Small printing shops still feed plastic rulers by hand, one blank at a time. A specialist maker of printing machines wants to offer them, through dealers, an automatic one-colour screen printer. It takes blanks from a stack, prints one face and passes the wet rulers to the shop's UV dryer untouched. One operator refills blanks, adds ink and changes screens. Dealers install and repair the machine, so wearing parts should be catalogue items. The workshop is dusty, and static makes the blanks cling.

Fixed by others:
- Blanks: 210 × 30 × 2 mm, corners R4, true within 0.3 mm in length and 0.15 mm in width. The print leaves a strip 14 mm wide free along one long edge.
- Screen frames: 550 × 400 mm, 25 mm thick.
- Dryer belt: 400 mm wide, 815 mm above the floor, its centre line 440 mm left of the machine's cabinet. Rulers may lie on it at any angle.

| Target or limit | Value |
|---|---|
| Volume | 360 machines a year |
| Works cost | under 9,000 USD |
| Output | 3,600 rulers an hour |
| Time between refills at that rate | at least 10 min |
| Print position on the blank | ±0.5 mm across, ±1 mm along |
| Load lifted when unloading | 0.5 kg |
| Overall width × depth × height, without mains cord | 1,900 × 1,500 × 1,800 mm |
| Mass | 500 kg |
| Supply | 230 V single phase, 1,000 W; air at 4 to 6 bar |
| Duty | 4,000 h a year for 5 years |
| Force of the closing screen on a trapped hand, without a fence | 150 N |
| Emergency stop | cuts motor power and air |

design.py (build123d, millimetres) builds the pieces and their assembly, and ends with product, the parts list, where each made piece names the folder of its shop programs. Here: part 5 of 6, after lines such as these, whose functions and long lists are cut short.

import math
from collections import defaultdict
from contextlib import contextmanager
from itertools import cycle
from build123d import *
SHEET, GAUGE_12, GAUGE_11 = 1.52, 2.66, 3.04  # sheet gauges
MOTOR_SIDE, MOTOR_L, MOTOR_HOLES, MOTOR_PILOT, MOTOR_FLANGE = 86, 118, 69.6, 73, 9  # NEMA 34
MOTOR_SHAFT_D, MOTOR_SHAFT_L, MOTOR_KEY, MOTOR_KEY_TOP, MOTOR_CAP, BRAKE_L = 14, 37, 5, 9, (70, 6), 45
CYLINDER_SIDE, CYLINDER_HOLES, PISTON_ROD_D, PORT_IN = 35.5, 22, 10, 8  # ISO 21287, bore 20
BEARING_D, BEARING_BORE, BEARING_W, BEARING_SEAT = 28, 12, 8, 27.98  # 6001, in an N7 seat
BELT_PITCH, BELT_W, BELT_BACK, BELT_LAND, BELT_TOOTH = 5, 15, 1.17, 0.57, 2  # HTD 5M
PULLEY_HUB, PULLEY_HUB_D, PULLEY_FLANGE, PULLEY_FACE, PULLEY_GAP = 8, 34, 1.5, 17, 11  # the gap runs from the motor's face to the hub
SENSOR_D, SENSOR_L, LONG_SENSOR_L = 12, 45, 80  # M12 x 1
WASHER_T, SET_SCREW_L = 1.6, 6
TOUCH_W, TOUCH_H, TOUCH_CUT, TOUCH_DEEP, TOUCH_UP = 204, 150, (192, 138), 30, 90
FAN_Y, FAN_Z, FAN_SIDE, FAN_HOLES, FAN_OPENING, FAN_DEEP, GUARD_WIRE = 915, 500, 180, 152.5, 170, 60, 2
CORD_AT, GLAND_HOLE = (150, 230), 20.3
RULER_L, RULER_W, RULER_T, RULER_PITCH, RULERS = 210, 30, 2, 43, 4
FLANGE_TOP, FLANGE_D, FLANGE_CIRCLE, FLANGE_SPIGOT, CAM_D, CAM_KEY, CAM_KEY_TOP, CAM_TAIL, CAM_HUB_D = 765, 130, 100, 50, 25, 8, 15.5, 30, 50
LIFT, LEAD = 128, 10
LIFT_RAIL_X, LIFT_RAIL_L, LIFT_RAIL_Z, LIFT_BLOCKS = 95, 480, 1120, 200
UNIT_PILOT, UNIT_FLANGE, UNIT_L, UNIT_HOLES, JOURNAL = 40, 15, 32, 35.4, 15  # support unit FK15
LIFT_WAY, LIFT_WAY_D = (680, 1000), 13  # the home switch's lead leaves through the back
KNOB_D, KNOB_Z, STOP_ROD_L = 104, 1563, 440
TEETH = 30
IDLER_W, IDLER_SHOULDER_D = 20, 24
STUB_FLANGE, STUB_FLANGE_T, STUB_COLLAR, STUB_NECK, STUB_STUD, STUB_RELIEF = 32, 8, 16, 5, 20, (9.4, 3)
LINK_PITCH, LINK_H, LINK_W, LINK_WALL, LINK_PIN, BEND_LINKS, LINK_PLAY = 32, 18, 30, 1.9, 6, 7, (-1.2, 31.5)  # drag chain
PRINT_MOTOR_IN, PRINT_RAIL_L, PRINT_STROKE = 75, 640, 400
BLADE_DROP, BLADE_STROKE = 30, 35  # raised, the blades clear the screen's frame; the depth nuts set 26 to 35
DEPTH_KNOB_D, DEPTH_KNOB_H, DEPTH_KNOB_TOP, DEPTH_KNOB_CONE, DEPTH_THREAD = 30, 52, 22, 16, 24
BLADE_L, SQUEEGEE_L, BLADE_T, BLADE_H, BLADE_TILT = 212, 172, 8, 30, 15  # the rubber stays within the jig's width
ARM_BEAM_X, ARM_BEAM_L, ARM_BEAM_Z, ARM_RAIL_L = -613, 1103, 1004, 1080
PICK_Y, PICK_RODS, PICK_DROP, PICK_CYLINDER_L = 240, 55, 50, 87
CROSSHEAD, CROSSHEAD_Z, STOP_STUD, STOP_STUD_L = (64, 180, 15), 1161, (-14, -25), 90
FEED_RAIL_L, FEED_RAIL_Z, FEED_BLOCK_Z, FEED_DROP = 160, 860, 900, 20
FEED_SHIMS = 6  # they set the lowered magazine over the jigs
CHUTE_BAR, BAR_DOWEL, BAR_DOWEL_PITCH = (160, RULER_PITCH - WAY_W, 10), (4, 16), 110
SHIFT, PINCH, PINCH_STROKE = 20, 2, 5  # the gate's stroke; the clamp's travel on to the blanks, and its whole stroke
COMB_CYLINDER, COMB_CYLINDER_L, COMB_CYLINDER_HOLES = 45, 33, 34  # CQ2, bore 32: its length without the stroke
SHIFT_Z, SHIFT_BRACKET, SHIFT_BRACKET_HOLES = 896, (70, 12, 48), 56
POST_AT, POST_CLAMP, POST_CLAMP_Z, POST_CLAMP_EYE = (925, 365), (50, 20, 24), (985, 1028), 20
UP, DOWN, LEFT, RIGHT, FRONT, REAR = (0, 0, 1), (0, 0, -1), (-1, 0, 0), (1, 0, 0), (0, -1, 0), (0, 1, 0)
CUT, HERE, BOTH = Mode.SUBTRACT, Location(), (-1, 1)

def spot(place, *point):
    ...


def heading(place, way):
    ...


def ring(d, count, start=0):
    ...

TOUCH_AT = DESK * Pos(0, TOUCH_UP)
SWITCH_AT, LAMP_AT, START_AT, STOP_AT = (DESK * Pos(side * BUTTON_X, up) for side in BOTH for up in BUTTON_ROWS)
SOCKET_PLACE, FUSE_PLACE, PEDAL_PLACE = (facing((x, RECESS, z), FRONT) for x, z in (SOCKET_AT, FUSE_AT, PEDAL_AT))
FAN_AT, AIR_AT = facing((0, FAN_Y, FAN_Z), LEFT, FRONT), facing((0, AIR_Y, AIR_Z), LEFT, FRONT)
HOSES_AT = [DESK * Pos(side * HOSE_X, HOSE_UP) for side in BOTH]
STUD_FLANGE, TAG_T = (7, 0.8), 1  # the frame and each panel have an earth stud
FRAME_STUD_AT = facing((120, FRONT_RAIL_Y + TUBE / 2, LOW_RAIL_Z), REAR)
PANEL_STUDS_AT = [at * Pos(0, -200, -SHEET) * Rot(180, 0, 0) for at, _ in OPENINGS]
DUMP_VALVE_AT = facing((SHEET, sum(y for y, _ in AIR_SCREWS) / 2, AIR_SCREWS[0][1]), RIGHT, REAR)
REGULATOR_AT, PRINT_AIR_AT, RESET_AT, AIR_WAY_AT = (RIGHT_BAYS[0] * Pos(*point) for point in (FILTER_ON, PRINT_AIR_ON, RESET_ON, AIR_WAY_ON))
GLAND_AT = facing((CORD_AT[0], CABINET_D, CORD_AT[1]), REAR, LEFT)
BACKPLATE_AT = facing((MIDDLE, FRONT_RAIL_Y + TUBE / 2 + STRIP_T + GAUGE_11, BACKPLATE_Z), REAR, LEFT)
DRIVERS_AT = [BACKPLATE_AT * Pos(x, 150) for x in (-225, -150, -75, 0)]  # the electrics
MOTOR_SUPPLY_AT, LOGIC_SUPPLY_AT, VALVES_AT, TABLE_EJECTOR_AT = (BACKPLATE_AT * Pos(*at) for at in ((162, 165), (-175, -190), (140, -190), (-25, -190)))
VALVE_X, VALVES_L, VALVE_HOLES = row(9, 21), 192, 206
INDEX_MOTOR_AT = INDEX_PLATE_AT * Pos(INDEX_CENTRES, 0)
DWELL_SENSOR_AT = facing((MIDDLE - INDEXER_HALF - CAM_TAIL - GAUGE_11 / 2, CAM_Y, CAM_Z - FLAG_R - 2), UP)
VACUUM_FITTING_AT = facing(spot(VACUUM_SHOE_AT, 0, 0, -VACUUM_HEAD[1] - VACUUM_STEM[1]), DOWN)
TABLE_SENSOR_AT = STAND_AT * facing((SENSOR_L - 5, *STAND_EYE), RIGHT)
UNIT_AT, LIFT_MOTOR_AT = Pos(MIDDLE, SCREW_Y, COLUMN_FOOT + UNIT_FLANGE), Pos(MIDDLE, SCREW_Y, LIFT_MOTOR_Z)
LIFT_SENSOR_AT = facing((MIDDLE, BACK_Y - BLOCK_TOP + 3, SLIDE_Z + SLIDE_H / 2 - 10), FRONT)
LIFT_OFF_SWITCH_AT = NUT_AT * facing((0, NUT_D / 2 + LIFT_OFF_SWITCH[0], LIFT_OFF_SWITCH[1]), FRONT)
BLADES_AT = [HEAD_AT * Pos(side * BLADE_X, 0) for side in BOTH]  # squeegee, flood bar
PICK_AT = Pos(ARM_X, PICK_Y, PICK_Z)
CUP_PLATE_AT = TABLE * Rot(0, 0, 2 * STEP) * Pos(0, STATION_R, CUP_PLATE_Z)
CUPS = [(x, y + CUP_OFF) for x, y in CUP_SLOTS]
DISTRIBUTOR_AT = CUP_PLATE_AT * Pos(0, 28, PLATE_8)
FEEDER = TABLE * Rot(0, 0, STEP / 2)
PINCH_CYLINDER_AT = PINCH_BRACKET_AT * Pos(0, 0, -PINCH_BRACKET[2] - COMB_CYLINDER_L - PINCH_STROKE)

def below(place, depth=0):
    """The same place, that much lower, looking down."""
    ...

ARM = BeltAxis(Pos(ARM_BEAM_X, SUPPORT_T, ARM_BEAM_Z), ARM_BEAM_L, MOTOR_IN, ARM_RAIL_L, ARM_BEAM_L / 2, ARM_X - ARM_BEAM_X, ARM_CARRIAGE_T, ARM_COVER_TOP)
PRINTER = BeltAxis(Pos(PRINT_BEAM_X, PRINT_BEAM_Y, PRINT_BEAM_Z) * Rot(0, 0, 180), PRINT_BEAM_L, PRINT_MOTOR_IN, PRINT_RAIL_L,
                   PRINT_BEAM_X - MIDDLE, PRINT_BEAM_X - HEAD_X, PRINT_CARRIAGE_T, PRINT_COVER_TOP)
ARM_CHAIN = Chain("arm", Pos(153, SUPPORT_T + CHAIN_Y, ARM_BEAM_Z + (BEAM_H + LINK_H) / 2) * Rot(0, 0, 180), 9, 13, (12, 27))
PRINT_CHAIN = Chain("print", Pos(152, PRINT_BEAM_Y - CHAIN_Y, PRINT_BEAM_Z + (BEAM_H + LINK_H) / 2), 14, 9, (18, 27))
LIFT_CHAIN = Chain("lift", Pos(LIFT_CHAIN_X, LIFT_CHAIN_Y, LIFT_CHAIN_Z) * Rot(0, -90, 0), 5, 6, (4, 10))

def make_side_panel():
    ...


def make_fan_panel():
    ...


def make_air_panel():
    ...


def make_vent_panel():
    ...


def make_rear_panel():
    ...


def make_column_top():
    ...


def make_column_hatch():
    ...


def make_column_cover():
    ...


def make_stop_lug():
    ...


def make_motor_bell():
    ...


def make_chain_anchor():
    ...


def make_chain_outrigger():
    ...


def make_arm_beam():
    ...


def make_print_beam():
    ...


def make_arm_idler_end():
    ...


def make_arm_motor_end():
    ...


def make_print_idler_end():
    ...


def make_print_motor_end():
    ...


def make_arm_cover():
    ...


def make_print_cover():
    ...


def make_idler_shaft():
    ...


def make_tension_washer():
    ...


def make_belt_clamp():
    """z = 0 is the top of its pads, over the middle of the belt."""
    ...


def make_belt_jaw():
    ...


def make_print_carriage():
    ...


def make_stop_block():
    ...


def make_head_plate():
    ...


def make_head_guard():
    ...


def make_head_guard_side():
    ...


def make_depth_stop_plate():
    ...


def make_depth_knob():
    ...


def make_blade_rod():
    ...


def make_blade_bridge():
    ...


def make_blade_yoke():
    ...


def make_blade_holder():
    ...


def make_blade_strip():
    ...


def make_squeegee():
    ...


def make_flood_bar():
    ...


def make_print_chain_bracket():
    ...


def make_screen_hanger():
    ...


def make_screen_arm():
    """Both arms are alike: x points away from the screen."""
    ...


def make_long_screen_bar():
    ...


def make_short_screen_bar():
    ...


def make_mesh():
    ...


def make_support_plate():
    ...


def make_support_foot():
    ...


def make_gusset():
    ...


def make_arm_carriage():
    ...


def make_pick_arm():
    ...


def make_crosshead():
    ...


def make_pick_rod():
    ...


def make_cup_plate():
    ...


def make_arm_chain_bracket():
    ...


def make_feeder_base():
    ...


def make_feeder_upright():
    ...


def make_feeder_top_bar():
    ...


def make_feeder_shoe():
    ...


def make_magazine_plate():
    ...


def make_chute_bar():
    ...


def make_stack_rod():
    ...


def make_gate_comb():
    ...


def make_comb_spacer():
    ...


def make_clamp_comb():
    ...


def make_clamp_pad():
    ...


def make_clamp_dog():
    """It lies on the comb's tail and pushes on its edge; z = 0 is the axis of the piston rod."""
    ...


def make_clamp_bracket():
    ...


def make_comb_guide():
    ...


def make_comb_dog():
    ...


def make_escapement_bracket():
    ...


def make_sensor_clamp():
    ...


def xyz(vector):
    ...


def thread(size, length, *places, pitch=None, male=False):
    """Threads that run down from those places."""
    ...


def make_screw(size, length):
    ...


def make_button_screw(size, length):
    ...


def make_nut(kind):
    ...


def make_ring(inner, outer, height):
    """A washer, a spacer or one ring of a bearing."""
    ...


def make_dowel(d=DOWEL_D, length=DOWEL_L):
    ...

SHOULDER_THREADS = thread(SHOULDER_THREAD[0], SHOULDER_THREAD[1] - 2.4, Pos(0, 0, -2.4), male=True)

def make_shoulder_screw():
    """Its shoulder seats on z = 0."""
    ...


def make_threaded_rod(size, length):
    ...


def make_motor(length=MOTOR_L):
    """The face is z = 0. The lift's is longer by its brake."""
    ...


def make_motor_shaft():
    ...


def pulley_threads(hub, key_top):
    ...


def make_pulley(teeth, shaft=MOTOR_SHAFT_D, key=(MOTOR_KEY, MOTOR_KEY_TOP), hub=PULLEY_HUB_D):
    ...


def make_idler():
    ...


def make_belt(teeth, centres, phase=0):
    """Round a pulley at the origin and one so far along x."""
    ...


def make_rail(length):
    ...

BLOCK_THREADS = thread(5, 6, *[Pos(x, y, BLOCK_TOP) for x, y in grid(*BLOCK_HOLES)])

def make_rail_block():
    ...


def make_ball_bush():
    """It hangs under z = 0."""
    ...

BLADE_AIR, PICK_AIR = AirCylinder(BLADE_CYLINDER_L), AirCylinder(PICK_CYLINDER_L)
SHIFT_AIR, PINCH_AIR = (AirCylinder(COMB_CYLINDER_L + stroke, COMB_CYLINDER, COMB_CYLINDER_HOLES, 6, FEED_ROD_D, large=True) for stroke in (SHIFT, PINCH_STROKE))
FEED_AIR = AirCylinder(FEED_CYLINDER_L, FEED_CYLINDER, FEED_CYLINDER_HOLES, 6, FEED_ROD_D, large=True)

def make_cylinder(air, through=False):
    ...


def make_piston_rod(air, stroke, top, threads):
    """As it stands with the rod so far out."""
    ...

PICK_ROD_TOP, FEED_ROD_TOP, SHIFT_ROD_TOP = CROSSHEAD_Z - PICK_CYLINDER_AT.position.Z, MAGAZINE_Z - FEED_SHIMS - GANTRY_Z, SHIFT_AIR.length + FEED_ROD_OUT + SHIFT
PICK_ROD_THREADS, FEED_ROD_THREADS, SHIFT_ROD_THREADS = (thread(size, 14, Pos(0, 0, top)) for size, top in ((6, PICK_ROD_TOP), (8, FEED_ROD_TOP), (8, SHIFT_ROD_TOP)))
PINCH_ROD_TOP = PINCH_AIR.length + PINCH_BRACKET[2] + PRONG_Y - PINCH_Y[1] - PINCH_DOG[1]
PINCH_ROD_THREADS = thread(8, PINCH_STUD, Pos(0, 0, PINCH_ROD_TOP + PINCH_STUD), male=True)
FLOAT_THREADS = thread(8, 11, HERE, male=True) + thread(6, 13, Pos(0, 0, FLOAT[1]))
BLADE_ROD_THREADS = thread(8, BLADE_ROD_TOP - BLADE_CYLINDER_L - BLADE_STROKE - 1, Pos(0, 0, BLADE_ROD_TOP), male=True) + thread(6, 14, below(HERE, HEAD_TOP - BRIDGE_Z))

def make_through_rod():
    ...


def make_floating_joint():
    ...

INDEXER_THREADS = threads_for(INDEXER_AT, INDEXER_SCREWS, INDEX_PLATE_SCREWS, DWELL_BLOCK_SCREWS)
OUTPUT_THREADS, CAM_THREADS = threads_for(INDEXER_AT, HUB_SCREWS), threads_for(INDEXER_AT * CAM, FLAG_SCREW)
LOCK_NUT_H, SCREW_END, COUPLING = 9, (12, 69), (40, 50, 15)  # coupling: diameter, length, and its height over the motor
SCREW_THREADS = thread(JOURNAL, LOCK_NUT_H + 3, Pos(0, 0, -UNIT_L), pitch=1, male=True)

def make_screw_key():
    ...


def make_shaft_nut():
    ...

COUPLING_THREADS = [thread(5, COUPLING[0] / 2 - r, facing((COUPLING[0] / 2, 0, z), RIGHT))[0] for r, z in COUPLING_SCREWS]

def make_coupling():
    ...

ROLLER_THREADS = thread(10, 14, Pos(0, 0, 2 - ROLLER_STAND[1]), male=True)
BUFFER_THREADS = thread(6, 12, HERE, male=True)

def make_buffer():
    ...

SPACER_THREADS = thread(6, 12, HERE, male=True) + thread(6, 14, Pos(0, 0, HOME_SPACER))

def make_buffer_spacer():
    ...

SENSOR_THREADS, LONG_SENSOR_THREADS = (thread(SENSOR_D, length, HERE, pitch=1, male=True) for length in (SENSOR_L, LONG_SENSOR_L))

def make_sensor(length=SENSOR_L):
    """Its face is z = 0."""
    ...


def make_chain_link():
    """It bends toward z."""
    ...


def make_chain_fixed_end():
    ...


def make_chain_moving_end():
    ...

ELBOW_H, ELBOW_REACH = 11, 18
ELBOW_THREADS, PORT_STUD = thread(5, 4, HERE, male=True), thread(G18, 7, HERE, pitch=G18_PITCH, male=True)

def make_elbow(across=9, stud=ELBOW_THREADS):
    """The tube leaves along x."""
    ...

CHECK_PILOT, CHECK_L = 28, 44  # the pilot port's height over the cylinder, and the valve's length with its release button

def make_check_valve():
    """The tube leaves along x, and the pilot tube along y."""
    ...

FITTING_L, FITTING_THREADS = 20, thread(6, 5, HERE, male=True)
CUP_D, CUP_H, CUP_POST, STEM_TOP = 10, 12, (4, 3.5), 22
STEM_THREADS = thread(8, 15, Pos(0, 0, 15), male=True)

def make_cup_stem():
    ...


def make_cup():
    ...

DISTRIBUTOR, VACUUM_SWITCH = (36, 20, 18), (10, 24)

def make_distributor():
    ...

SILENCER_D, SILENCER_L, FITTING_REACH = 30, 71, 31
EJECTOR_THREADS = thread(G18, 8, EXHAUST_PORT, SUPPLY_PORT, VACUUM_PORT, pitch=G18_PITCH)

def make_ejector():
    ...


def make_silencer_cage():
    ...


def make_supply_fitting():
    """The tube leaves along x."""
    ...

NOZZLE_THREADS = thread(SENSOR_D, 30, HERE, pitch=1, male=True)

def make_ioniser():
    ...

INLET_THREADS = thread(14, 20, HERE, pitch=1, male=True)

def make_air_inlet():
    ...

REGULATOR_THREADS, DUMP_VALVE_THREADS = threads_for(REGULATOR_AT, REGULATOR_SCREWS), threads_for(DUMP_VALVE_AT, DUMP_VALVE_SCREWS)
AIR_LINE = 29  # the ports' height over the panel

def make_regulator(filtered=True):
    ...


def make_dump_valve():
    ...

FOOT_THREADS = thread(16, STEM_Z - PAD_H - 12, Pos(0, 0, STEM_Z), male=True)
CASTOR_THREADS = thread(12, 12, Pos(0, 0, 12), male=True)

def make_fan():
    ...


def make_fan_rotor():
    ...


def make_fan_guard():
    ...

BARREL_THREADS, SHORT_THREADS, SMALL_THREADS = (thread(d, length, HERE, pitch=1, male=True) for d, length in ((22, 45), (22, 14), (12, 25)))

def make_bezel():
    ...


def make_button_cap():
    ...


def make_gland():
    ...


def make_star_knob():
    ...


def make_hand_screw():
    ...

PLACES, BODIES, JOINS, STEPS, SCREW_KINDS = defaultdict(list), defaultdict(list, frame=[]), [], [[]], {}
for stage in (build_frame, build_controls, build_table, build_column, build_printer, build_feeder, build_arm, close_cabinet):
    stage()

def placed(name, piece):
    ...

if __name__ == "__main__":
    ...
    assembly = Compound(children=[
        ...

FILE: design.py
        *placed("Shoulder screw", make_shoulder_screw()),  # Shoulder screw
        *placed("Lift-off switch", make_sensor()),  # Lift-off switch
        *placed("Stop lug", make_stop_lug()),  # Stop lug
        *placed("Shaft nut", make_shaft_nut()),  # Shaft nut
        *placed("Screw key", make_screw_key()),  # Screw key
        *placed("Motor bell", make_motor_bell()),  # Motor bell
        *placed("Brake motor", make_motor(MOTOR_L + BRAKE_L)),  # Brake motor
        *placed("Brake motor shaft", make_motor_shaft()),  # Brake motor shaft
        *placed("Coupling", make_coupling()),  # Coupling
        *placed("Washer M8", make_ring(8.4, 16, WASHER_T)),  # Washer M8
        *placed("Column top", make_column_top()),  # Column top
        *placed("Stop rod", make_threaded_rod(16, STOP_ROD_L)),  # Stop rod
        *placed("Star knob", make_star_knob()),  # Star knob
        *placed("Column cover", make_column_cover()),  # Column cover
        *placed("Column hatch", make_column_hatch()),  # Column hatch
        *placed("Chain anchor", make_chain_anchor()),  # Chain anchor
        *placed("Print beam", make_print_beam()),  # Print beam
        *placed("Print rail", make_rail(PRINT_RAIL_L)),  # Print rail
        *placed("Print block", make_rail_block()),  # Print block
        *placed("Pulley", make_pulley(TEETH)),  # Pulley
        *placed("Idler shaft", make_idler_shaft()),  # Idler shaft
        *placed("Tension washer", make_tension_washer()),  # Tension washer
        *placed("Idler", make_idler()),  # Idler
        *placed("Bearing outer ring", make_ring(17.7, BEARING_D, BEARING_W)),  # Bearing outer ring
        *placed("Bearing inner ring", make_ring(BEARING_BORE, 17.1, BEARING_W)),  # Bearing inner ring
        *placed("Bearing spacer", make_ring(BEARING_BORE + 0.1, STUB_COLLAR, IDLER_W - 2 * BEARING_W)),  # Bearing spacer
        *placed("Idler washer", make_ring(6.4, STUB_COLLAR, WASHER_T)),  # Idler washer
        *placed("Print belt", make_belt((TEETH, TEETH), PRINTER.centres, PRINTER.phase)),  # Print belt
        *placed("Belt clamp", make_belt_clamp()),  # Belt clamp
        *placed("Belt jaw", make_belt_jaw()),  # Belt jaw
        *placed("Print carriage", make_print_carriage()),  # Print carriage
        *placed("Print idler end", make_print_idler_end()),  # Print idler end
        *placed("Print motor end", make_print_motor_end()),  # Print motor end
        *placed("Stop block", make_stop_block()),  # Stop block
        *placed("Buffer", make_buffer()),  # Buffer
        *placed("Print cover", make_print_cover()),  # Print cover
        *placed("Screen hanger", make_screen_hanger()),  # Screen hanger
        *placed("Screen arm", make_screen_arm()),  # Screen arm
        *placed("Hand screw", make_hand_screw()),  # Hand screw
        *placed("Long screen bar", make_long_screen_bar()),  # Long screen bar
        *placed("Short screen bar", make_short_screen_bar()),  # Short screen bar
        *placed("Mesh", make_mesh()),  # Mesh
        *placed("Head plate", make_head_plate()),  # Head plate
        *placed("Ball bush", make_ball_bush()),  # Ball bush
        *placed("Blade cylinder", make_cylinder(BLADE_AIR, through=True)),  # Blade cylinder
        *placed("Blade piston rod", make_through_rod()),  # Blade piston rod
        *placed("Elbow", make_elbow()),  # Elbow
        *placed("Depth stop plate", make_depth_stop_plate()),  # Depth stop plate
        *placed("Depth knob", make_depth_knob()),  # Depth knob
        *placed("Blade rod", make_blade_rod()),  # Blade rod
        *placed("Blade bridge", make_blade_bridge()),  # Blade bridge
        *placed("Blade yoke", make_blade_yoke()),  # Blade yoke
        *placed("Blade holder", make_blade_holder()),  # Blade holder
        *placed("Squeegee", make_squeegee()),  # Squeegee
        *placed("Blade strip", make_blade_strip()),  # Blade strip
        *placed("Flood bar", make_flood_bar()),  # Flood bar
        *placed("Head guard", make_head_guard()),  # Head guard
        *placed("Head guard side", make_head_guard_side()),  # Head guard side
        *placed("Print chain bracket", make_print_chain_bracket()),  # Print chain bracket
        *placed("Chain outrigger", make_chain_outrigger()),  # Chain outrigger
        *placed("Chain fixed end", make_chain_fixed_end()),  # Chain fixed end
        *placed("Chain link", make_chain_link()),  # Chain link
        *placed("Chain moving end", make_chain_moving_end()),  # Chain moving end
        *placed("Feeder base", make_feeder_base()),  # Feeder base
        *placed("Feeder upright", make_feeder_upright()),  # Feeder upright
        *placed("Feeder rail", make_rail(FEED_RAIL_L)),  # Feeder rail
        *placed("Feeder block", make_rail_block()),  # Feeder block
        *placed("Feeder cylinder", make_cylinder(FEED_AIR)),  # Feeder cylinder
        *placed("Feeder piston rod", make_piston_rod(FEED_AIR, FEED_DROP, FEED_ROD_TOP, FEED_ROD_THREADS)),  # Feeder piston rod
        *placed("Large elbow", make_elbow(13, PORT_STUD)),  # Large elbow
        *placed("Check valve", make_check_valve()),  # Check valve
        *placed("Feeder shims", make_ring(8.1, 14, FEED_SHIMS)),  # Feeder shims
        *placed("Magazine plate", make_magazine_plate()),  # Magazine plate
        *placed("Feeder shoe", make_feeder_shoe()),  # Feeder shoe
        *placed("Chute bar", make_chute_bar()),  # Chute bar
        *placed("Small dowel", make_dowel(*BAR_DOWEL)),  # Small dowel
        *placed("Gate comb", make_gate_comb()),  # Gate comb
        *placed("Comb spacer", make_comb_spacer()),  # Comb spacer
        *placed("Clamp comb", make_clamp_comb()),  # Clamp comb
        *placed("Clamp pad", make_clamp_pad()),  # Clamp pad
        *placed("Clamp dog", make_clamp_dog()),  # Clamp dog
        *placed("Clamp bracket", make_clamp_bracket()),  # Clamp bracket
        *placed("Clamp cylinder", make_cylinder(PINCH_AIR)),  # Clamp cylinder
        *placed("Clamp piston rod", make_piston_rod(PINCH_AIR, 0, PINCH_ROD_TOP, PINCH_ROD_THREADS)),  # Clamp piston rod
        *placed("Comb dog", make_comb_dog()),  # Comb dog
        *placed("Comb guide", make_comb_guide()),  # Comb guide
        *placed("Escapement bracket", make_escapement_bracket()),  # Escapement bracket
        *placed("Escapement cylinder", make_cylinder(SHIFT_AIR)),  # Escapement cylinder
        *placed("Escapement piston rod", make_piston_rod(SHIFT_AIR, SHIFT, SHIFT_ROD_TOP, SHIFT_ROD_THREADS)),  # Escapement piston rod
        *placed("Floating joint", make_floating_joint()),  # Floating joint
        *placed("Feeder top bar", make_feeder_top_bar()),  # Feeder top bar
        *placed("Stack rod", make_stack_rod()),  # Stack rod
        *placed("Ioniser clamp", make_sensor_clamp()),  # Ioniser clamp
        *placed("Sensor clamp", make_sensor_clamp()),  # Sensor clamp
        *placed("Ioniser", make_ioniser()),  # Ioniser
        *placed("Support foot", make_support_foot()),  # Support foot
        *placed("Gusset", make_gusset()),  # Gusset
        *placed("Support plate", make_support_plate()),  # Support plate
        *placed("Arm beam", make_arm_beam()),  # Arm beam
        *placed("Arm rail", make_rail(ARM_RAIL_L)),  # Arm rail
        *placed("Arm block", make_rail_block()),  # Arm block
        *placed("Arm belt", make_belt((TEETH, TEETH), ARM.centres, ARM.phase)),  # Arm belt
        *placed("Arm carriage", make_arm_carriage()),  # Arm carriage
        *placed("Arm idler end", make_arm_idler_end()),  # Arm idler end
        *placed("Arm motor end", make_arm_motor_end()),  # Arm motor end
        *placed("Buffer spacer", make_buffer_spacer()),  # Buffer spacer
        *placed("Long proximity switch", make_sensor(LONG_SENSOR_L)),  # Long proximity switch
        *placed("Arm cover", make_arm_cover()),  # Arm cover
        *placed("Pick arm", make_pick_arm()),  # Pick arm
        *placed("Pick cylinder", make_cylinder(PICK_AIR)),  # Pick cylinder
        *placed("Pick piston rod", make_piston_rod(PICK_AIR, PICK_DROP, PICK_ROD_TOP, PICK_ROD_THREADS)),  # Pick piston rod
        *placed("Pick rod", make_pick_rod()),  # Pick rod
        *placed("Crosshead", make_crosshead()),  # Crosshead
        *placed("Stop stud", make_threaded_rod(10, STOP_STUD_L)),  # Stop stud
        *placed("Cup plate", make_cup_plate()),  # Cup plate
        *placed("Distributor", make_distributor()),  # Distributor
        *placed("Cup stem", make_cup_stem()),  # Cup stem
        *placed("Cup", make_cup()),  # Cup
        *placed("Ejector", make_ejector()),  # Ejector
        *placed("Silencer cage", make_silencer_cage()),  # Silencer cage
        *placed("Silencer element", make_ring(10, SILENCER_D - 6, SILENCER_L - 20)),  # Silencer element
        *placed("Supply fitting", make_supply_fitting()),  # Supply fitting
        *placed("Arm chain bracket", make_arm_chain_bracket()),  # Arm chain bracket
        *placed("Fan panel", make_fan_panel()),  # Fan panel
        *placed("Fan", make_fan()),  # Fan
        *placed("Fan rotor", make_fan_rotor()),  # Fan rotor
        *placed("Fan guard", make_fan_guard()),  # Fan guard
        *placed("Dump valve", make_dump_valve()),  # Dump valve
        *placed("Air inlet", make_air_inlet()),  # Air inlet
        *placed("Rear panel", make_rear_panel()),  # Rear panel
        *placed("Gland", make_gland()),  # Gland
        *placed("Air panel", make_air_panel()),  # Air panel
        *placed("Regulator", make_regulator()),  # Regulator
        *placed("Squeegee regulator", make_regulator(filtered=False)),  # Squeegee regulator
        *placed("Reset bezel", make_bezel()),  # Reset bezel
        *placed("Reset button", make_button_cap()),  # Reset button
        *placed("Side panel", make_side_panel()),  # Side panel
        *placed("Vent panel", make_vent_panel()),  # Vent panel
        *placed("Button screw M4x6", make_button_screw(4, 6)),  # Button screw M4x6
        *placed("Button screw M4x10", make_button_screw(4, 10)),  # Button screw M4x10
        *placed("Button screw M4x12", make_button_screw(4, 12)),  # Button screw M4x12
        *placed("Button screw M4x20", make_button_screw(4, 20)),  # Button screw M4x20
        *placed("Button screw M5x8", make_button_screw(5, 8)),  # Button screw M5x8
        *placed("Button screw M5x12", make_button_screw(5, 12)),  # Button screw M5x12
        *placed("Button screw M6x12", make_button_screw(6, 12)),  # Button screw M6x12
        *placed("Nut M5", make_nut("M5")),  # Nut M5
        *placed("Nut M6", make_nut("M6")),  # Nut M6
        *placed("Nut M8", make_nut("M8")),  # Nut M8
        *placed("Nut M8 thin", make_nut("M8 thin")),  # Nut M8 thin
        *placed("Nut M10", make_nut("M10")),  # Nut M10
        *placed("Nut M12", make_nut("M12")),  # Nut M12
        *placed("Nut M12x1", make_nut("M12x1")),  # Nut M12x1
        *placed("Nut M14x1", make_nut("M14x1")),  # Nut M14x1
        *placed("Nut M16", make_nut("M16")),  # Nut M16
        *placed("Nut M16 thin", make_nut("M16 thin")),  # Nut M16 thin
        *placed("Nut M20x1.5", make_nut("M20x1.5")),  # Nut M20x1.5
        *placed("Screw M4x10", make_screw(4, 10)),  # Screw M4x10
        *placed("Screw M4x12", make_screw(4, 12)),  # Screw M4x12
        *placed("Screw M4x20", make_screw(4, 20)),  # Screw M4x20
        *placed("Screw M4x25", make_screw(4, 25)),  # Screw M4x25
        *placed("Screw M4x45", make_screw(4, 45)),  # Screw M4x45
        *placed("Screw M5x12", make_screw(5, 12)),  # Screw M5x12
        *placed("Screw M5x16", make_screw(5, 16)),  # Screw M5x16
        *placed("Screw M5x20", make_screw(5, 20)),  # Screw M5x20
        *placed("Screw M5x25", make_screw(5, 25)),  # Screw M5x25
        *placed("Screw M5x50", make_screw(5, 50)),  # Screw M5x50
        *placed("Screw M5x55", make_screw(5, 55)),  # Screw M5x55
        *placed("Screw M6x16", make_screw(6, 16)),  # Screw M6x16
        *placed("Screw M6x20", make_screw(6, 20)),  # Screw M6x20
        *placed("Screw M6x25", make_screw(6, 25)),  # Screw M6x25
        *placed("Screw M6x30", make_screw(6, 30)),  # Screw M6x30
        *placed("Screw M6x35", make_screw(6, 35)),  # Screw M6x35
        *placed("Screw M6x40", make_screw(6, 40)),  # Screw M6x40
        *placed("Screw M8x12", make_screw(8, 12)),  # Screw M8x12
        *placed("Screw M8x16", make_screw(8, 16)),  # Screw M8x16
        *placed("Screw M8x20", make_screw(8, 20)),  # Screw M8x20
        *placed("Screw M8x25", make_screw(8, 25)),  # Screw M8x25
        *placed("Screw M8x30", make_screw(8, 30)),  # Screw M8x30
        *placed("Screw M8x35", make_screw(8, 35)),  # Screw M8x35
        *placed("Screw M10x30", make_screw(10, 30)),  # Screw M10x30
    ])

    STEEL, SHEET_STEEL, ALLOY, EXTRUDED, STAINLESS = "mild steel S235", "steel DC01", "aluminium 6061-T6", "aluminium 6063-T6", "stainless steel 304"
    CREAM, BLUE, SILVER, BLACK, PINK = "#ddd6bd paint", "#1470c8 paint", "aluminium", "#1b1b1d anodised", "#c8508c anodised"

    def made(material, finish, *names, **more):
        return {name: {"folder": name.lower().replace(" ", "_"), "material": material, "finish": finish, **more} for name in names}

    def bought(what, *parts):
        """A unit as sold. Each part is its name, material, finish, grams and threads."""
        return {name: {"bought": what, "material": material, "finish": finish, "grams": grams, **({"threads": threads[0]} if threads else {})}
                for name, material, finish, grams, *threads in parts}

    def guide(name, length):
        return bought(f"profile rail and carriage 20, standard, {length} long, 17.8 kN", (f"{name} rail", "bearing steel", "ground steel", round(2.21 * length)),
                      (f"{name} block", "bearing steel", "ground steel", 300, BLOCK_THREADS))

    def air_cylinder(name, what, air, threads, grams):
        return bought(f"compact air cylinder {what}, with two reed switches", (f"{name} cylinder", "aluminium", "aluminium", grams[0], air.threads),
                      (f"{name} piston rod", "stainless steel", "stainless steel", grams[1], threads))

    def belt(name, length):
        return {name: {"bought": f"timing belt round-tooth 5 mm, 15 wide, {length} long", "material": "rubber", "finish": "black rubber", "grams": round(0.055 * length), "flexible": True}}

    def button(name, what, cap, colour):
        return bought(what, (f"{name} bezel", "zinc", "chrome", 45, BARREL_THREADS), (cap, "PC", colour, 6))

    def hinge(name, on, place, **more):
        return {"name": name, "type": "hinge", "on": on, "moves": name, "at": xyz(place.position), "axis": xyz(heading(place, UP)), **more}

    def slide(name, on, place, way, limits, **more):
        return {"name": name, "type": "slide", "on": on, "moves": name, "at": xyz(place.position), "axis": xyz(way), "range": list(limits), **more}

    def chain_hinges(chain, on):
        return [hinge(f"{chain.name} link {k}", f"{chain.name} link {k - 1}" if k else on, place * Rot(90, 0, 0), limp=True,
                      range=[round((LINK_PLAY[0] if k else 0) - angle, 2), round(LINK_PLAY[1] - angle, 2)]) for k, (place, angle) in enumerate(zip(chain.links, chain.angles(0)))]

    def chain_pose(chain, travel):
        return {f"{chain.name} link {k}": round(now - rest, 2) for k, (rest, now) in enumerate(zip(chain.angles(0), chain.angles(travel))) if k not in chain.free}

    def frame_of_show(seconds, **move):
        for chain, sense in ((ARM_CHAIN, -1), (PRINT_CHAIN, 1), (LIFT_CHAIN, 1)):
            if chain.name in move:
                move.update(chain_pose(chain, sense * move[chain.name]))
        return {"move": {name.replace("_", " "): value for name, value in move.items()}, "seconds": seconds, "steady": True}

    def belt_couples(name, number, sense):
        wheel, strap = f"Pulley-{number}", f"{name.title()} belt-1"
        return [{"follows": f"{name} rotor", "drive": name, "ratio": sense * 360 / (TEETH * BELT_PITCH), "between": [wheel, f"Belt clamp-{number}"], "belt": strap},
                {"follows": f"{name} idler", "drive": f"{name} rotor", "between": [f"Idler-{number}", wheel], "belt": strap}]

    def drive(joint, fixed, moving, rated, peak, speed, **more):
        return {"joint": joint, "by": [fixed, moving], "rated": rated, "peak": peak, "speed": speed, **more}

    TUBE_BLUE, WRAP_BLUE, LEAD_BLACK, LEAD_WHITE = "#1e82e6 plastic", "#5a8ce0 plastic", "black rubber", "white plastic"
    EARTH = "#9ab428 plastic"

    def cable(d, finish, *legs):
        """Each leg is a body and the points on it."""
        points = [(body, Vector(point)) for body, *run in legs for point in run]
        ways = [(b - a).normalized() for (_, a), (_, b) in zip(points, points[1:])]
        return {"d": d, "finish": finish, "through": [[body, xyz(point), xyz((before + after).normalized())] for (body, point), before, after in zip(points, ways[:1] + ways, ways + ways[-1:])]}

    def through(chain, on, across, up=0):
        return [(on, spot(chain.at, -LINK_PITCH, across, up)), *[(f"{chain.name} link {k}", spot(link, LINK_PITCH / 2, across, up)) for k, link in enumerate(chain.links)],
                (chain.name, spot(chain.end, LINK_PITCH, across, up))]

    def board(x, y, z=40):
        return spot(BACKPLATE_AT, x, y, z)

    def into(place, depth, run=30):
        """The last two points of a lead that enters a part from behind."""
        return spot(place, 0, 0, -depth - run), spot(place, 0, 0, -depth)

    def elbow(number, kind="Elbow"):
        return [spot(PLACES[kind][number], ELBOW_REACH + out, 0, ELBOW_H) for out in (14, -8)]

    def beside(points, *shift):
        return [Vector(point) + Vector(*shift) for point in points]

    def hose_hole(side, x=0):
        return [spot(HOSES_AT[side > 0], x, 0, z) for z in (-45, 0)]

    def valve(k):
        return [spot(VALVES_AT, VALVE_X[k], -22, z) for z in (25, 75)]

    def driver(k):
        return [spot(DRIVERS_AT[k], 0, -40, z) for z in (97, 125)]

    def plc(k):
        return [board(-119 + 8 * k, 10, z) for z in (56, 100)]

    def tag(stud):
        return spot(stud, 0, -40, 45), spot(stud, 0, -18, STUD_FLANGE[1] + TAG_T)

    def feeder(*point):
        return spot(FEEDER, *point)

    def port(unit, x, run=45):
        """A tube's way out of the end of an air unit."""
        return [spot(unit, x + math.copysign(out, x), 0, AIR_LINE) for out in (0, run)]

    def air_way(k):
        """From inside the cabinet, out through the grommet of the air panel."""
        return [spot(AIR_WAY_AT, *ring(14, 4, 45)[k], z) for z in (-70, -20, 15)]

    LEFT_WAY, RIGHT_WAY = [(150, 290, 420), (135, 170, 520)], [(850, 300, 420), (865, 170, 520)]  # round the edges of the backplate
    LEFT_LOOP, RIGHT_LOOP = [(152, -8, 713), (184, -35, 796), (221, -45, 866)], [(881, 0, 697), (894, -8, 757), (905, 15, 803), (898, 60, 830), (879, 100, 827)]
    RISER = [(205, 600, 420), (205, 1090, 560), (205, 1115, 700), (205, 1115, 780), (205, 1125, 1090), (185, 1130, 1150), (157, 1105, 1162)]
    CROSSING = [(12, 1080, 1115), (0, 1045, 1095), (2, 1010, 1135), (45, 1000, 1178)]  # from the lift's chain to the print beam's
    HEAD_DROP, HEAD_LOOPS = [(235, 985, 1295), (228, 945, 1200), (228, 918, 1105)], ([(212, 850, 1087), (149, 815, 1105), (134, 808, 1151), (175, 808, 1186)],
                                                                                  [(300, 925, 1090), (367, 890, 1094), (397, 830, 1132), (385, 812, 1180)])
    BRANCH, ARM_MOUTH_AT = RIGHT_LOOP[-1], (215, 50, 1083)
    LEFT_START, RIGHT_START = (230, 310, 230), (520, 320, 230)  # where tubes and leads go into the two wraps
    PRINT_AIR = [*port(PRINT_AIR_AT, -20, 28), spot(AIR_WAY_AT, 10, 40, 40), *air_way(0)[::-1], (850, 360, 430), (500, 480, 410)]  # the air that presses the squeegee has a regulator of its own
    CABLES = [
        # air
        cable(8, TUBE_BLUE, ("frame", spot(AIR_AT, 0, 0, -10), spot(AIR_AT, 0, 0, -90), (250, 600, 480), (500, 385, 440), (850, 345, 440), *air_way(2),
                             spot(REGULATOR_AT, 0, -130, 75), spot(REGULATOR_AT, -115, -60, 45), *port(REGULATOR_AT, -60)[::-1])),
        cable(8, TUBE_BLUE, ("frame", *port(REGULATOR_AT, 20, 30), spot(AIR_WAY_AT, -5, 40, 45), *air_way(1)[::-1], (850, 345, 455), (500, 385, 455), (250, 740, 500), (90, 765, 600), *port(DUMP_VALVE_AT, 20, 80)[::-1])),
        cable(8, TUBE_BLUE, ("frame", *port(DUMP_VALVE_AT, -20, 25), (85, 540, 570), (120, 400, 350), board(285, -190, 15), spot(VALVES_AT, VALVES_L / 2, 0, 15))),
        cable(6, TUBE_BLUE, ("frame", *valve(0), (700, 370, 300), (860, 340, 415), *air_way(3), spot(PRINT_AIR_AT, 30, -60, 45), *port(PRINT_AIR_AT, 20)[::-1])),
        cable(6, TUBE_BLUE, ("frame", *valve(8), board(60, -235, 90), spot(TABLE_EJECTOR_AT, 0, -30, 85), spot(TABLE_EJECTOR_AT, 0, -30, 55))),
        cable(6, TUBE_BLUE, ("frame", spot(TABLE_EJECTOR_AT, 0, 25, 55), spot(TABLE_EJECTOR_AT, 0, 25, 130), (505, 700, 380), *[spot(VACUUM_FITTING_AT, 0, 0, z) for z in (130, 8)])),
        *[cable(6, TUBE_BLUE, ("frame", *valve(k), start)) for k, start in ((2, RIGHT_START), (3, RIGHT_START), (7, RIGHT_START), (5, LEFT_START), (6, LEFT_START))],
        cable(16, WRAP_BLUE, ("frame", LEFT_START, *beside(LEFT_WAY, -20, 0, 0), *hose_hole(-1, -4.2), *LEFT_LOOP, (254, -40, 940), (266, -25, 1003), (265, 0, 1052), (244, 34, 1081), ARM_MOUTH_AT)),
        cable(6, TUBE_BLUE, ("frame", ARM_MOUTH_AT), *through(ARM_CHAIN, "frame", 0), ("arm", (409, 70, 1212), (459, 90, 1172), (442, 125, 1140), (410, 150, 1128), (401, 110, 1121.5))),
        cable(6, TUBE_BLUE, ("arm", *elbow(5, "Large elbow")[::-1], (356, 175, 1135), (378, 232, 1075), (365, 255, 1000)), ("pick", (322, 250, 968), spot(DISTRIBUTOR_AT, 0, 0, 35), spot(DISTRIBUTOR_AT, 0, 0, 12))),
        *[cable(6, TUBE_BLUE, ("frame", ARM_MOUTH_AT), *through(ARM_CHAIN, "frame", side * 7),
                ("arm", (372 + 4 * side, 58 - 7 * side, 1215), (385 + 4 * side, 95, 1180), (378 + 4 * side, 150, 1110), *elbow(number))) for side, number in ((-1, 4), (1, 5))],
        *[cable(4, TUBE_BLUE, ("pick", spot(DISTRIBUTOR_AT, math.copysign(2.5 + 5 * (abs(y) < RULER_PITCH), x), math.copysign(6, y), 9), spot(DISTRIBUTOR_AT, math.copysign(9, x), math.copysign(22, y), 14),
                               spot(DISTRIBUTOR_AT, 0.75 * x, 0.3 * y - 8, 30), spot(CUP_PLATE_AT, x, y, 34), spot(CUP_PLATE_AT, x, y, STEM_TOP))) for x, y in CUPS],
        *[cable(6, TUBE_BLUE, ("frame", *(PRINT_AIR if k == 1 else valve(k // 2)), *beside(RISER, *[7 * (k % 2) - 10, 7 * (k // 2) - 7, 0])), *through(LIFT_CHAIN, "frame", 6 * (k // 2) - 8, 6.2 * (k % 2) - 3.1),
                ("lift", *beside(CROSSING, -7 * (k % 2), 7 * (k // 2), 0)), *through(PRINT_CHAIN, "lift", 8 * (k // 2) - 4, 6.4 * (k % 2) - 3.2),
                ("print", *beside(HEAD_DROP, -7 * (k % 2), 7 * (k // 2), 0), *beside(HEAD_LOOPS[k // 2], 0, 10 * (k % 2), 0), *elbow(k))) for k in range(4)],
        cable(10, WRAP_BLUE, ("frame", RIGHT_START, (700, 330, 260), *RIGHT_WAY, *hose_hole(1), *RIGHT_LOOP)),
        *[cable(6, LEAD_BLACK, ("frame", BRANCH, feeder(62 + 8 * k, -552, 790 + 25 * k), feeder(90, -548, 774 + 36 * k), *elbow(0, ("Check valve", "Large elbow")[k]))) for k in (0, 1)],
        cable(4, TUBE_BLUE, ("frame", BRANCH, feeder(46, -554, 824), *[spot(PLACES["Check valve"][0], 0, ELBOW_REACH + out, CHECK_PILOT) for out in (14, -8)])),  # pilot
        *[cable(6, TUBE_BLUE, ("frame", BRANCH, feeder(62 + 8 * k, -546, 870)), ("feeder", feeder(62 + 8 * k, -520 + 30 * k, 922), *elbow(1 + k, "Large elbow"))) for k in (0, 1)],
        *[cable(6, TUBE_BLUE, ("frame", BRANCH, feeder(96 + 8 * k, -546, 872)),
                ("feeder", *beside([feeder(100, -500, 895), feeder(128, -410, 886), feeder(128, -215, 886)], 0, 0, 7 * k), feeder(80, -135 + 20 * k, 888), *elbow(4 - k, "Large elbow"))) for k in (0, 1)],
        cable(8, WRAP_BLUE, ("frame", *valve(4), (860, 400, 500), (905, 415, 700), (905, 415, 790), (975, 380, 880), (1005, 350, 950), (975, 345, 984), (945, 345, POST_CLAMP_Z[0]))),
        # motors
        cable(8, LEAD_BLACK, ("frame", *driver(0), (640, 450, 330), spot(INDEX_MOTOR_AT, 0, -80, -106), spot(INDEX_MOTOR_AT, 0, -43, -106))),
        cable(9, LEAD_BLACK, ("frame", *driver(1), (700, 400, 300), (640, 900, 420), spot(LIFT_MOTOR_AT, 85, 0, -130), spot(LIFT_MOTOR_AT, 43, 0, -130))),
        cable(4, LEAD_BLACK, ("frame", *plc(14), (690, 400, 290), (630, 900, 400), spot(LIFT_MOTOR_AT, 85, 0, -150), spot(LIFT_MOTOR_AT, 43, 0, -150))),
        cable(8, LEAD_BLACK, ("frame", *driver(2), *beside(RISER, 6, 8, 0)), *through(LIFT_CHAIN, "frame", 7), ("lift", (15, 1092, 1070), (60, 1100, 1015), (125, 1110, 1015), (135, 1110, 1049))),
        cable(8, LEAD_BLACK, ("frame", *driver(3), *LEFT_WAY, *hose_hole(-1, 8), *beside(LEFT_LOOP[:2], 13, 0, -3), (240, -47, 859), (285, -50, 893), (357, -55, 918), (425, -60, 938), (440, -60, 961))),
        # switches and sensors
        cable(4, LEAD_BLACK, ("frame", *plc(0), (400, 480, 450), *into(DWELL_SENSOR_AT, SENSOR_L))),
        cable(4, LEAD_BLACK, ("frame", *plc(1), (720, 700, 300), (665, 1085, 640), (665, 1085, 800), (700, 1150, 850), (LIFT_WAY[0], 1160, LIFT_WAY[1]), (LIFT_WAY[0], 1200, LIFT_WAY[1] + 10), (560, 1215, 1300), *into(LIFT_SENSOR_AT, SENSOR_L, 20))),
        cable(4, LEAD_WHITE, ("frame", *plc(2), *beside(RISER, 6, -6, 0)), *through(LIFT_CHAIN, "frame", 2.9, 4.9),
              ("lift", (10, 1075, 1095), (0, 1000, 1090), (10, 952, 1140), (50, 952, 1175), (90, 953, 1160), (120, 955, 1120), *into(PLACES["Proximity switch"][2], SENSOR_L))),
        cable(4, LEAD_WHITE, ("lift", (10, 1075, 1095), (2, 1055, 1130), (40, 1037, 1168), (330, 1037, 1168), (360, 1045, 1168), (365, 1085, 1168), (440, 1115, 1135), (468, 1136, 1112),
                              (482, 1162, 1088), *into(LIFT_OFF_SWITCH_AT, SENSOR_L, 10))),
        cable(10, WRAP_BLUE, ("frame", BRANCH, feeder(85, -544, 875), feeder(85, -480, 890), (772, 176, 952), (755, 150, 1016), (690, 110, 1052), (614, 90, 1048), *into(PLACES["Long proximity switch"][0], LONG_SENSOR_L))),
        cable(5, LEAD_WHITE, ("frame", *plc(3), *beside(RISER[:3], -4, 11, 0), (200, 1120, 755), (150, 900, 760), (89, 720, 780), (10, 705, 790), (-14, 770, 720), (-14, 800, 650),
                              (-14, 680, 665), (-18, 610, 745), *into(TABLE_SENSOR_AT, SENSOR_L, 18))),
        cable(5, WRAP_BLUE, ("frame", *plc(4), (850, 390, 500), (908, 403, 700), (908, 403, 790), (975, 385, 950), (990, 360, 1010), *into(PLACES["Light sensor"][1], SENSOR_L, 20))),
        cable(8, WRAP_BLUE, ("frame", *plc(5), (840, 400, 500), (897, 404, 700), (900, 408, 800), (858, 428, 950), (852, 420, 1048), (880, 370, 1058), (893, 305, 1010), (900, 285, 937)),
              ("feeder", feeder(110, -445, 910), feeder(50, -478, SHIFT_Z), feeder(COMB_CYLINDER / 2, -484, SHIFT_Z))),
        cable(4, LEAD_BLACK, ("feeder", feeder(110, -445, 910), feeder(135, -400, 890), feeder(135, -210, 890), feeder(75, -110, 865), spot(PINCH_CYLINDER_AT, -COMB_CYLINDER / 2, 0, PINCH_AIR.length / 2))),
        cable(4, LEAD_BLACK, ("frame", *plc(15), spot(TABLE_EJECTOR_AT, 0, 0, 110), spot(TABLE_EJECTOR_AT, 0, 0, 55))),
        *[cable(4, LEAD_BLACK, ("frame", *plc(k), start)) for k, start in ((11, LEFT_START), (12, RIGHT_START))],
        cable(4, LEAD_BLACK, ("frame", board(-190, -45, 33), board(-190, -60, 100), (860, 400, 500))),
        cable(4, LEAD_BLACK, ("frame", ARM_MOUTH_AT), *through(ARM_CHAIN, "frame", 3.5, 4.6),
              ("arm", (376, 52, 1220), (392, 100, 1180), (388, 160, 1100), (350, 215, 1050), spot(PICK_AT, 0, -CYLINDER_SIDE / 2, -70))),
        cable(4, LEAD_BLACK, ("arm", (350, 215, 1050), (385, 215, 1010)), ("pick", *[spot(DISTRIBUTOR_AT, -DISTRIBUTOR[0] / 2 - VACUUM_SWITCH[1] - out, 0, z) for out, z in ((22, 60), (14, 14), (0, 9))])),
        cable(4, LEAD_BLACK, ("frame", *plc(13), *beside(RISER, 3, 0, 0)), *through(LIFT_CHAIN, "frame", 2.9, -4.9), ("lift", *beside(CROSSING, -3, -7, 0)),
              *through(PRINT_CHAIN, "lift", 9), ("print", *beside(HEAD_DROP[:2], -3, -7, 0), (262, 885, 1175), spot(BLADES_AT[0], 0, CYLINDER_SIDE / 2, 60))),
        # panel
        *[cable(5, LEAD_BLACK, ("frame", *plc(6 + k), *beside(way, 6 * k, 0, -8 * k), *into(at, depth, 25)))
          for k, (at, depth, way) in enumerate(((TOUCH_AT, TOUCH_DEEP, RIGHT_WAY), (START_AT, 45, RIGHT_WAY), (LAMP_AT, 45, LEFT_WAY), (SOCKET_PLACE, 14, LEFT_WAY[:1]), (PEDAL_PLACE, 25, RIGHT_WAY[:1])))],
        cable(5, LEAD_BLACK, ("frame", board(70, 20, 77), board(70, 30, 135), *beside(RIGHT_WAY, -8, 0, 12), *into(STOP_AT, 45, 25))),
        # the stop circuit
        cable(4, LEAD_BLACK, ("frame", board(63, 12, 77), board(63, 25, 140), (800, 310, 560), *into(RESET_AT, 45, 40))),
        cable(4, LEAD_BLACK, ("frame", board(77, -50, 77), board(90, -70, 140), (150, 520, 560), spot(DUMP_VALVE_AT, 0, 45, 85), spot(DUMP_VALVE_AT, 0, 45, AIR_LINE + 15))),
        *[cable(4, LEAD_BLACK, ("frame", board(*start), board(*start[:2], 135), board(*end[:2], 135), board(*end)))
          for start, end in (((-185, 3, 33), (63, 25, 77)), ((77, 25, 77), (18, 18, 56)), ((150, 12, 63), (77, 12, 77)), ((63, -50, 77), (21, -48, 56)))],  # feed, status, feedback, switched 24 V
        # mains and the two rails
        cable(9, LEAD_BLACK, ("frame", (CORD_AT[0], 1330, 5), (CORD_AT[0], 1280, 150), spot(GLAND_AT, 0, 0, 30), spot(GLAND_AT, 0, 0, -30), (120, 500, 160), (100, 200, 400), (160, 130, 570), *into(SWITCH_AT, 53, 25))),
        cable(3, "#7a4a28 plastic", ("frame", *into(SWITCH_AT * Pos(12, -12), 53, 20)[::-1], *into(FUSE_PLACE * Pos(3, 3), 25, 20))),
        cable(3, "#7a4a28 plastic", ("frame", *into(FUSE_PLACE * Pos(-3, -3), 25, 20)[::-1], (160, 155, 460), (175, 270, 470), board(196, 12, 85), board(196, 12, 52))),
        cable(3, "#2848b4 plastic", ("frame", *into(SWITCH_AT * Pos(-12, -12), 53, 20)[::-1], (160, 160, 540), (175, 280, 490), board(214, 12, 85), board(214, 12, 52))),
        cable(3, EARTH, ("frame", (120, 500, 160), (125, 300, 170), *tag(FRAME_STUD_AT))),
        cable(3, EARTH, ("frame", *tag(FRAME_STUD_AT)[::-1], (170, 230, 220), board(275, -150, 8), board(275, -130, 1))),
        *[cable(3, EARTH, ("frame", board(-250 + 6 * k, -45, 33), board(-250 + 6 * k, -70, 90), (700, 400 + 6 * k, 215), (600, 480 + 6 * k, 180), spot(stud, 0, 20, 200), *tag(stud)))
          for k, stud in enumerate(PANEL_STUDS_AT)],  # with slack, so that a panel can be laid beside the machine
        *[cable(d, LEAD_BLACK, ("frame", board(*start), board(*start[:2], 125), board(*end[:2], 125), board(*end)))
          for d, start, end in ((6, (205, -52, 52), (135, -50, 63)), (6, (135, 10, 63), (240, 125, 41)), (6, (215, -52, 52), (-120, -165, 30)), (5, (-200, -165, 30), (-205, -40, 33)),
                                (5, (-170, 0, 33), (-120, -55, 56)), (4, (70, -60, 77), (120, -50, 63)), (4, (15, -55, 56), (120, -140, 55)),
                                *[(6, (70 + 12 * k, 200, 41), (-75 * k, 200, 97)) for k in range(4)], *[(5, (-110 + 35 * k, -55, 56), (-225 + 75 * k, 150, 97)) for k in range(4)])],
        cable(5, LEAD_BLACK, ("frame", board(195, -52, 52), board(200, -70, 110), (130, 700, 380), spot(FAN_AT, 80, -80, -SHEET - FAN_DEEP - 30), spot(FAN_AT, 80, -80, -SHEET - FAN_DEEP))),
    ]

    KEYS, LIFTS = 24, LIFT // LINK_PITCH
    product = {
        "name": "Rotary screen printer for rulers, with unloading arm",
        "yearly": 360,
        "pieces": {
            **made(STEEL, CREAM, "Post", "Mid post", "Side rail", "Cross rail", "Post cap", "Foot plate", "Castor pad", "Panel strip", "Backplate bar", "Deck"),
            **made(SHEET_STEEL, CREAM, "Cheek", "Control panel", "Front panel", "Floor", "Column cover", "Column hatch", "Head guard", "Head guard side"),
            **made(SHEET_STEEL, BLUE, "Side panel", "Fan panel", "Air panel", "Vent panel", "Rear panel"),
            **made(SHEET_STEEL, "#1b1b1d paint", "Arm chain bracket", "Print chain bracket"),
            **made("galvanised steel DX51D", "zinc steel", "Backplate"),
            **made(STEEL, "zinc steel", "Index motor plate", "Dwell flag", "Belt jaw", "Blade strip"),
            **made(STEEL, "blackened steel", "Hub"),
            **made("free-cutting steel 11SMnPb30", "zinc steel", "Idler shaft", "Tension washer"),
            **made("hardened shaft steel", "ground steel", "Blade rod", "Pick rod"),
            **made("alloy steel 42CrMo4", "chrome", "Stack rod"),
            **made(STAINLESS, "stainless steel", "Flood bar", "Gate comb", "Comb spacer"),
            **made("brass C360", "brass", "Comb guide"),
            **made("brass C260", "brass", "Clamp comb"),
            **bought("rubber strip 15 x 3, NBR, cut to 4.5", ("Clamp pad", "rubber", "black rubber", 0.3)),
            **made("acetal (POM)", "white plastic", "Vacuum shoe"),
            **made("spring steel", "steel", "Vacuum spring"),
            **made("fabric", "#e8d878 fabric", "Mesh"),
            **made(EXTRUDED, SILVER, "Arm beam", "Print beam", "Left column side", "Right column side", "Long screen bar", "Short screen bar"),
            **made(ALLOY, BLACK, "Disc", "Jig", "Sensor stand", "Roller stand", "Vacuum holder", "Depth stop plate", "Chain anchor", "Chain outrigger"),
            **made(ALLOY, BLACK, "Depth knob", threads=thread(8, DEPTH_THREAD, below(HERE))),
            **made(ALLOY, PINK, "Crosshead", threads=thread(10, CROSSHEAD[2], Pos(*STOP_STUD, CROSSHEAD[2]))),
            **made(EXTRUDED, PINK, "Screen arm"),
            **made(ALLOY, PINK, "Sensor clamp"),
            **made(ALLOY, SILVER, "Dwell block", "Column base", "Column top", "Column back", "Lift slide", "Lift arm", "Nut bracket", "Stop lug", "Motor bell", "Belt clamp",
                   "Arm idler end", "Arm motor end", "Print idler end", "Print motor end", "Print carriage", "Stop block", "Head plate", "Blade bridge", "Blade yoke", "Blade holder",
                   "Screen hanger", "Support plate", "Support foot", "Gusset", "Arm carriage", "Pick arm", "Cup plate", "Feeder base", "Feeder stop bar",
                   "Feeder upright", "Feeder top bar", "Feeder shoe", "Magazine plate", "Chute bar", "Comb dog", "Escapement bracket", "Clamp dog", "Clamp bracket"),
            **made("aluminium 5052-H32", SILVER, "Print cover", "Arm cover"),
            "Ioniser clamp": made(ALLOY, "#c8281e anodised", "Sensor clamp")["Sensor clamp"],
            **SCREW_KINDS,
            **{f"Nut {kind}": {"bought": f"ISO4032 {kind}"} for kind in ("M5", "M6", "M8", "M10", "M12", "M16")},
            **{f"Nut {kind}": {"bought": f"ISO4035 {kind.split()[0]}"} for kind in ("M8 thin", "M12x1", "M14x1", "M16 thin", "M20x1.5")},
            "Set screw": {"bought": "ISO4026 M5x6"}, "Register bolt": {"bought": "ISO4017 M5x45", "finish": "zinc steel"},
            "Washer M8": {"bought": "ISO7089 M8"}, "Dowel": {"bought": "ISO2338 6x24"}, "Small dowel": {"bought": "ISO2338 4x16"},
            "Stop rod": {"bought": f"ROD M16x{STOP_ROD_L}"}, "Stop stud": {"bought": f"ROD M10x{STOP_STUD_L}"},
            "Bearing inner ring": {"bought": "BEARING 6001"}, "Bearing outer ring": {"bought": "BEARING 6001"},
            **bought("spacer ring 12.1 x 16 x 4", ("Bearing spacer", "steel", "blackened steel", 3)),
            **bought("shim rings 8 x 14, DIN 988, a pack of 6 mm", ("Feeder shims", "steel", "steel", 5)),
            **bought("shoulder screw 6 x 30, M5, ISO 7379, 12.9", ("Shoulder screw", "steel", "blackened steel", 10.4, SHOULDER_THREADS)),
            **bought("hexagon spacer bolt M6 x 40, male and female, steel", ("Buffer spacer", "steel", "zinc steel", 45, SPACER_THREADS)),
            **bought("large washer 6.4 x 16 x 1.6", ("Idler washer", "steel", "zinc steel", 2)),
            **bought("stepper motor NEMA 34, 118 long, 8.5 N m, 6 A, 48 V", ("Motor", "steel", "#3a3a3c paint", 3620), ("Motor shaft", "steel", "steel", 180)),
            **bought("stepper motor NEMA 34, 8.5 N m, 6 A, 48 V, with power-off brake 24 V, 6 N m", ("Brake motor", "steel", "#3a3a3c paint", 4900), ("Brake motor shaft", "steel", "steel", 180)),
            **bought("cam indexer gearbox, size 110, 5 stops", ("Indexer", "cast iron", "#505458 paint", 30000, INDEXER_THREADS),
                     ("Indexer output", "steel", "steel", 8000, OUTPUT_THREADS), ("Camshaft", "steel", "steel", 4500, CAM_THREADS)),
            **bought("timing pulley HTD 5M, 30 teeth, 15 mm belt, bore 14", ("Pulley", "aluminium", "aluminium", 95, pulley_threads(PULLEY_HUB_D, MOTOR_KEY_TOP))),
            **bought("toothed idler pulley HTD 5M, 30 teeth, 15 mm belt, two flanges, bore 28 for bearings", ("Idler", "aluminium", "aluminium", 60)),
            **bought("timing pulley HTD 5M, 20 teeth, 15 mm belt, bore 14", ("Index pulley", "aluminium", "aluminium", 50, pulley_threads(PULLEY_HUB_D, MOTOR_KEY_TOP))),
            **bought("timing pulley HTD 5M, 100 teeth, 15 mm belt, bore 25", ("Cam pulley", "aluminium", "aluminium", 1050, pulley_threads(CAM_HUB_D, CAM_KEY_TOP))),
            **belt("Index belt", 800), **belt("Arm belt", 2180), **belt("Print belt", 1570),
            **guide("Lift", LIFT_RAIL_L), **guide("Print", PRINT_RAIL_L), **guide("Arm", ARM_RAIL_L), **guide("Feeder", FEED_RAIL_L),
            **bought("ball screw and nut 20 x 10, end with keyway", ("Ball screw", "steel", "ground steel", 880, SCREW_THREADS), ("Ball nut", "steel", "ground steel", 380)),
            **bought("flanged support bearing unit FK15, two angular-contact bearings", ("Screw bearing", "steel", "blackened steel", 330), ("Screw bearing rings", "steel", "steel", 50)),
            **bought("shaft lock nut M15 x 1", ("Shaft nut", "steel", "blackened steel", 17, thread(JOURNAL, LOCK_NUT_H, HERE, pitch=1))),
            **bought("parallel key 4 x 4 x 18, DIN 6885 A", ("Screw key", "steel", "steel", 2)),
            **bought("jaw coupling 40 x 50, keyed bores 14 and 12", ("Coupling", "aluminium", "aluminium", 150, COUPLING_THREADS)),
            **bought("flanged linear ball bush LMK12L", ("Ball bush", "bearing steel", "steel", 110)),
            **bought("nylon track roller 36 x 16 on eccentric stud M10", ("Roller stud", "steel", "zinc steel", 38, ROLLER_THREADS), ("Roller", "PA6", "white plastic", 17)),
            **bought(f"squeegee blade 30 x 8 x {SQUEEGEE_L}, polyurethane 75 Shore A", ("Squeegee", "rubber", "#3c9a5a rubber", 49)),
            **bought("polyurethane buffer 20 x 30, 90 Shore A, stud M6", ("Buffer", "rubber", "black rubber", 16, BUFFER_THREADS)),
            **bought("inductive proximity switch M12, 24 V, 10 mm on all metals", ("Proximity switch", "brass", "nickel", 25, SENSOR_THREADS)),
            **bought("inductive proximity switch M12, long barrel, 24 V, 10 mm on all metals", ("Long proximity switch", "brass", "nickel", 40, LONG_SENSOR_THREADS)),
            **bought("inductive proximity switch M12, flush, 24 V, 2 mm", ("Lift-off switch", "brass", "nickel", 25, SENSOR_THREADS)),
            **bought("diffuse photoelectric sensor M12, 24 V, 200 mm", ("Light sensor", "brass", "nickel", 25, SENSOR_THREADS)),
            **bought("drag chain link 18 x 30, radius 70", ("Chain link", "PA6", "black plastic", 7)),
            **bought("drag chain end with pins, 18 x 30", ("Chain fixed end", "PA6", "black plastic", 6)),
            **bought("drag chain end with eyes, 18 x 30", ("Chain moving end", "PA6", "black plastic", 6)),
            **air_cylinder("Blade", f"20 x {BLADE_STROKE}, through rod, long body", BLADE_AIR, BLADE_ROD_THREADS, (230, 130)),
            **air_cylinder("Pick", "20 x 50, long rod", PICK_AIR, PICK_ROD_THREADS, (190, 60)),
            **air_cylinder("Feeder", "40 x 20", FEED_AIR, FEED_ROD_THREADS, (330, 90)),
            **air_cylinder("Escapement", f"32 x {SHIFT}", SHIFT_AIR, SHIFT_ROD_THREADS, (220, 70)),
            **air_cylinder("Clamp", f"32 x {PINCH_STROKE}, long rod with stud M8", PINCH_AIR, PINCH_ROD_THREADS, (160, 70)),
            **bought("floating joint for a piston rod, M8 and M6", ("Floating joint", "steel", "zinc steel", 50, FLOAT_THREADS)),
            **bought("straight push-in fitting M6, for 6 mm tube", ("Straight fitting", "brass", "nickel", 9, FITTING_THREADS)),
            **bought("push-in elbow M5 with flow control, for 6 mm tube", ("Elbow", "PBT-GF30", "black plastic", 7, ELBOW_THREADS)),
            **bought("push-in elbow G1/8 with flow control, for 6 mm tube", ("Large elbow", "PBT-GF30", "black plastic", 16, PORT_STUD)),
            **bought("pilot-operated check valve G1/8 with flow control and hand release, for 6 mm tube and 4 mm pilot tube", ("Check valve", "brass", "nickel", 45, PORT_STUD)),
            **bought("bellows suction cup 10 mm, 1.5 folds, 2.6 N, on stem M8 with 0.4 mm flow restrictor", ("Cup stem", "brass", "nickel", 18, STEM_THREADS), ("Cup", "rubber", "black rubber", 0.3)),
            **bought("vacuum distributor, 8 ways, with vacuum switch 24 V", ("Distributor", "aluminium", "aluminium", 38)),
            **bought("compact vacuum ejector with filter, silencer and vacuum switch 24 V", ("Table ejector", "aluminium", "black paint", 220)),
            **bought("vacuum ejector, G1/8", ("Ejector", "aluminium", "#1478c8 paint", 210, EJECTOR_THREADS)),
            **bought("silencer, G1/8", ("Silencer cage", "PA6", "black plastic", 22, PORT_STUD), ("Silencer element", "HDPE", "white plastic", 8)),
            **bought("long push-in elbow G1/8, for 6 mm tube", ("Supply fitting", "PBT-GF30", "black plastic", 18, PORT_STUD)),
            **bought("ionising air nozzle, 24 V", ("Ioniser", "ABS", "#9aa028 plastic", 50, NOZZLE_THREADS)),
            **bought("bulkhead push-in fitting M14, for 8 mm tube", ("Air inlet", "brass", "nickel", 35, INLET_THREADS)),
            **bought("filter-regulator G1/4, 10 bar, with gauge, drain and lockable shut-off valve", ("Regulator", "aluminium", "#505458 paint", 620, REGULATOR_THREADS)),
            **bought("pressure regulator G1/8, 0.5 to 6 bar, with gauge and return check valve", ("Squeegee regulator", "aluminium", "#505458 paint", 280, REGULATOR_THREADS)),
            **bought("3/2 soft-start and dump solenoid valve G1/4, normally closed, 24 V, with silencer", ("Dump valve", "aluminium", "#505458 paint", 350, DUMP_VALVE_THREADS)),
            **bought("manifold with nine 5/2 solenoid valves, 24 V, spring return, with push-in fittings, one a Y for the pilot tube", ("Valve manifold", "aluminium", "aluminium", 1800)),
            **bought("levelling foot 80, M16", ("Foot pad", "PA6", "black plastic", 110), ("Foot stem", "steel", "zinc steel", 150, FOOT_THREADS)),
            **bought("stem castor 63, M12, nylon wheel", ("Castor", "steel", "zinc steel", 230, CASTOR_THREADS), ("Castor wheel", "PA6", "#e6e0b4 plastic", 90)),
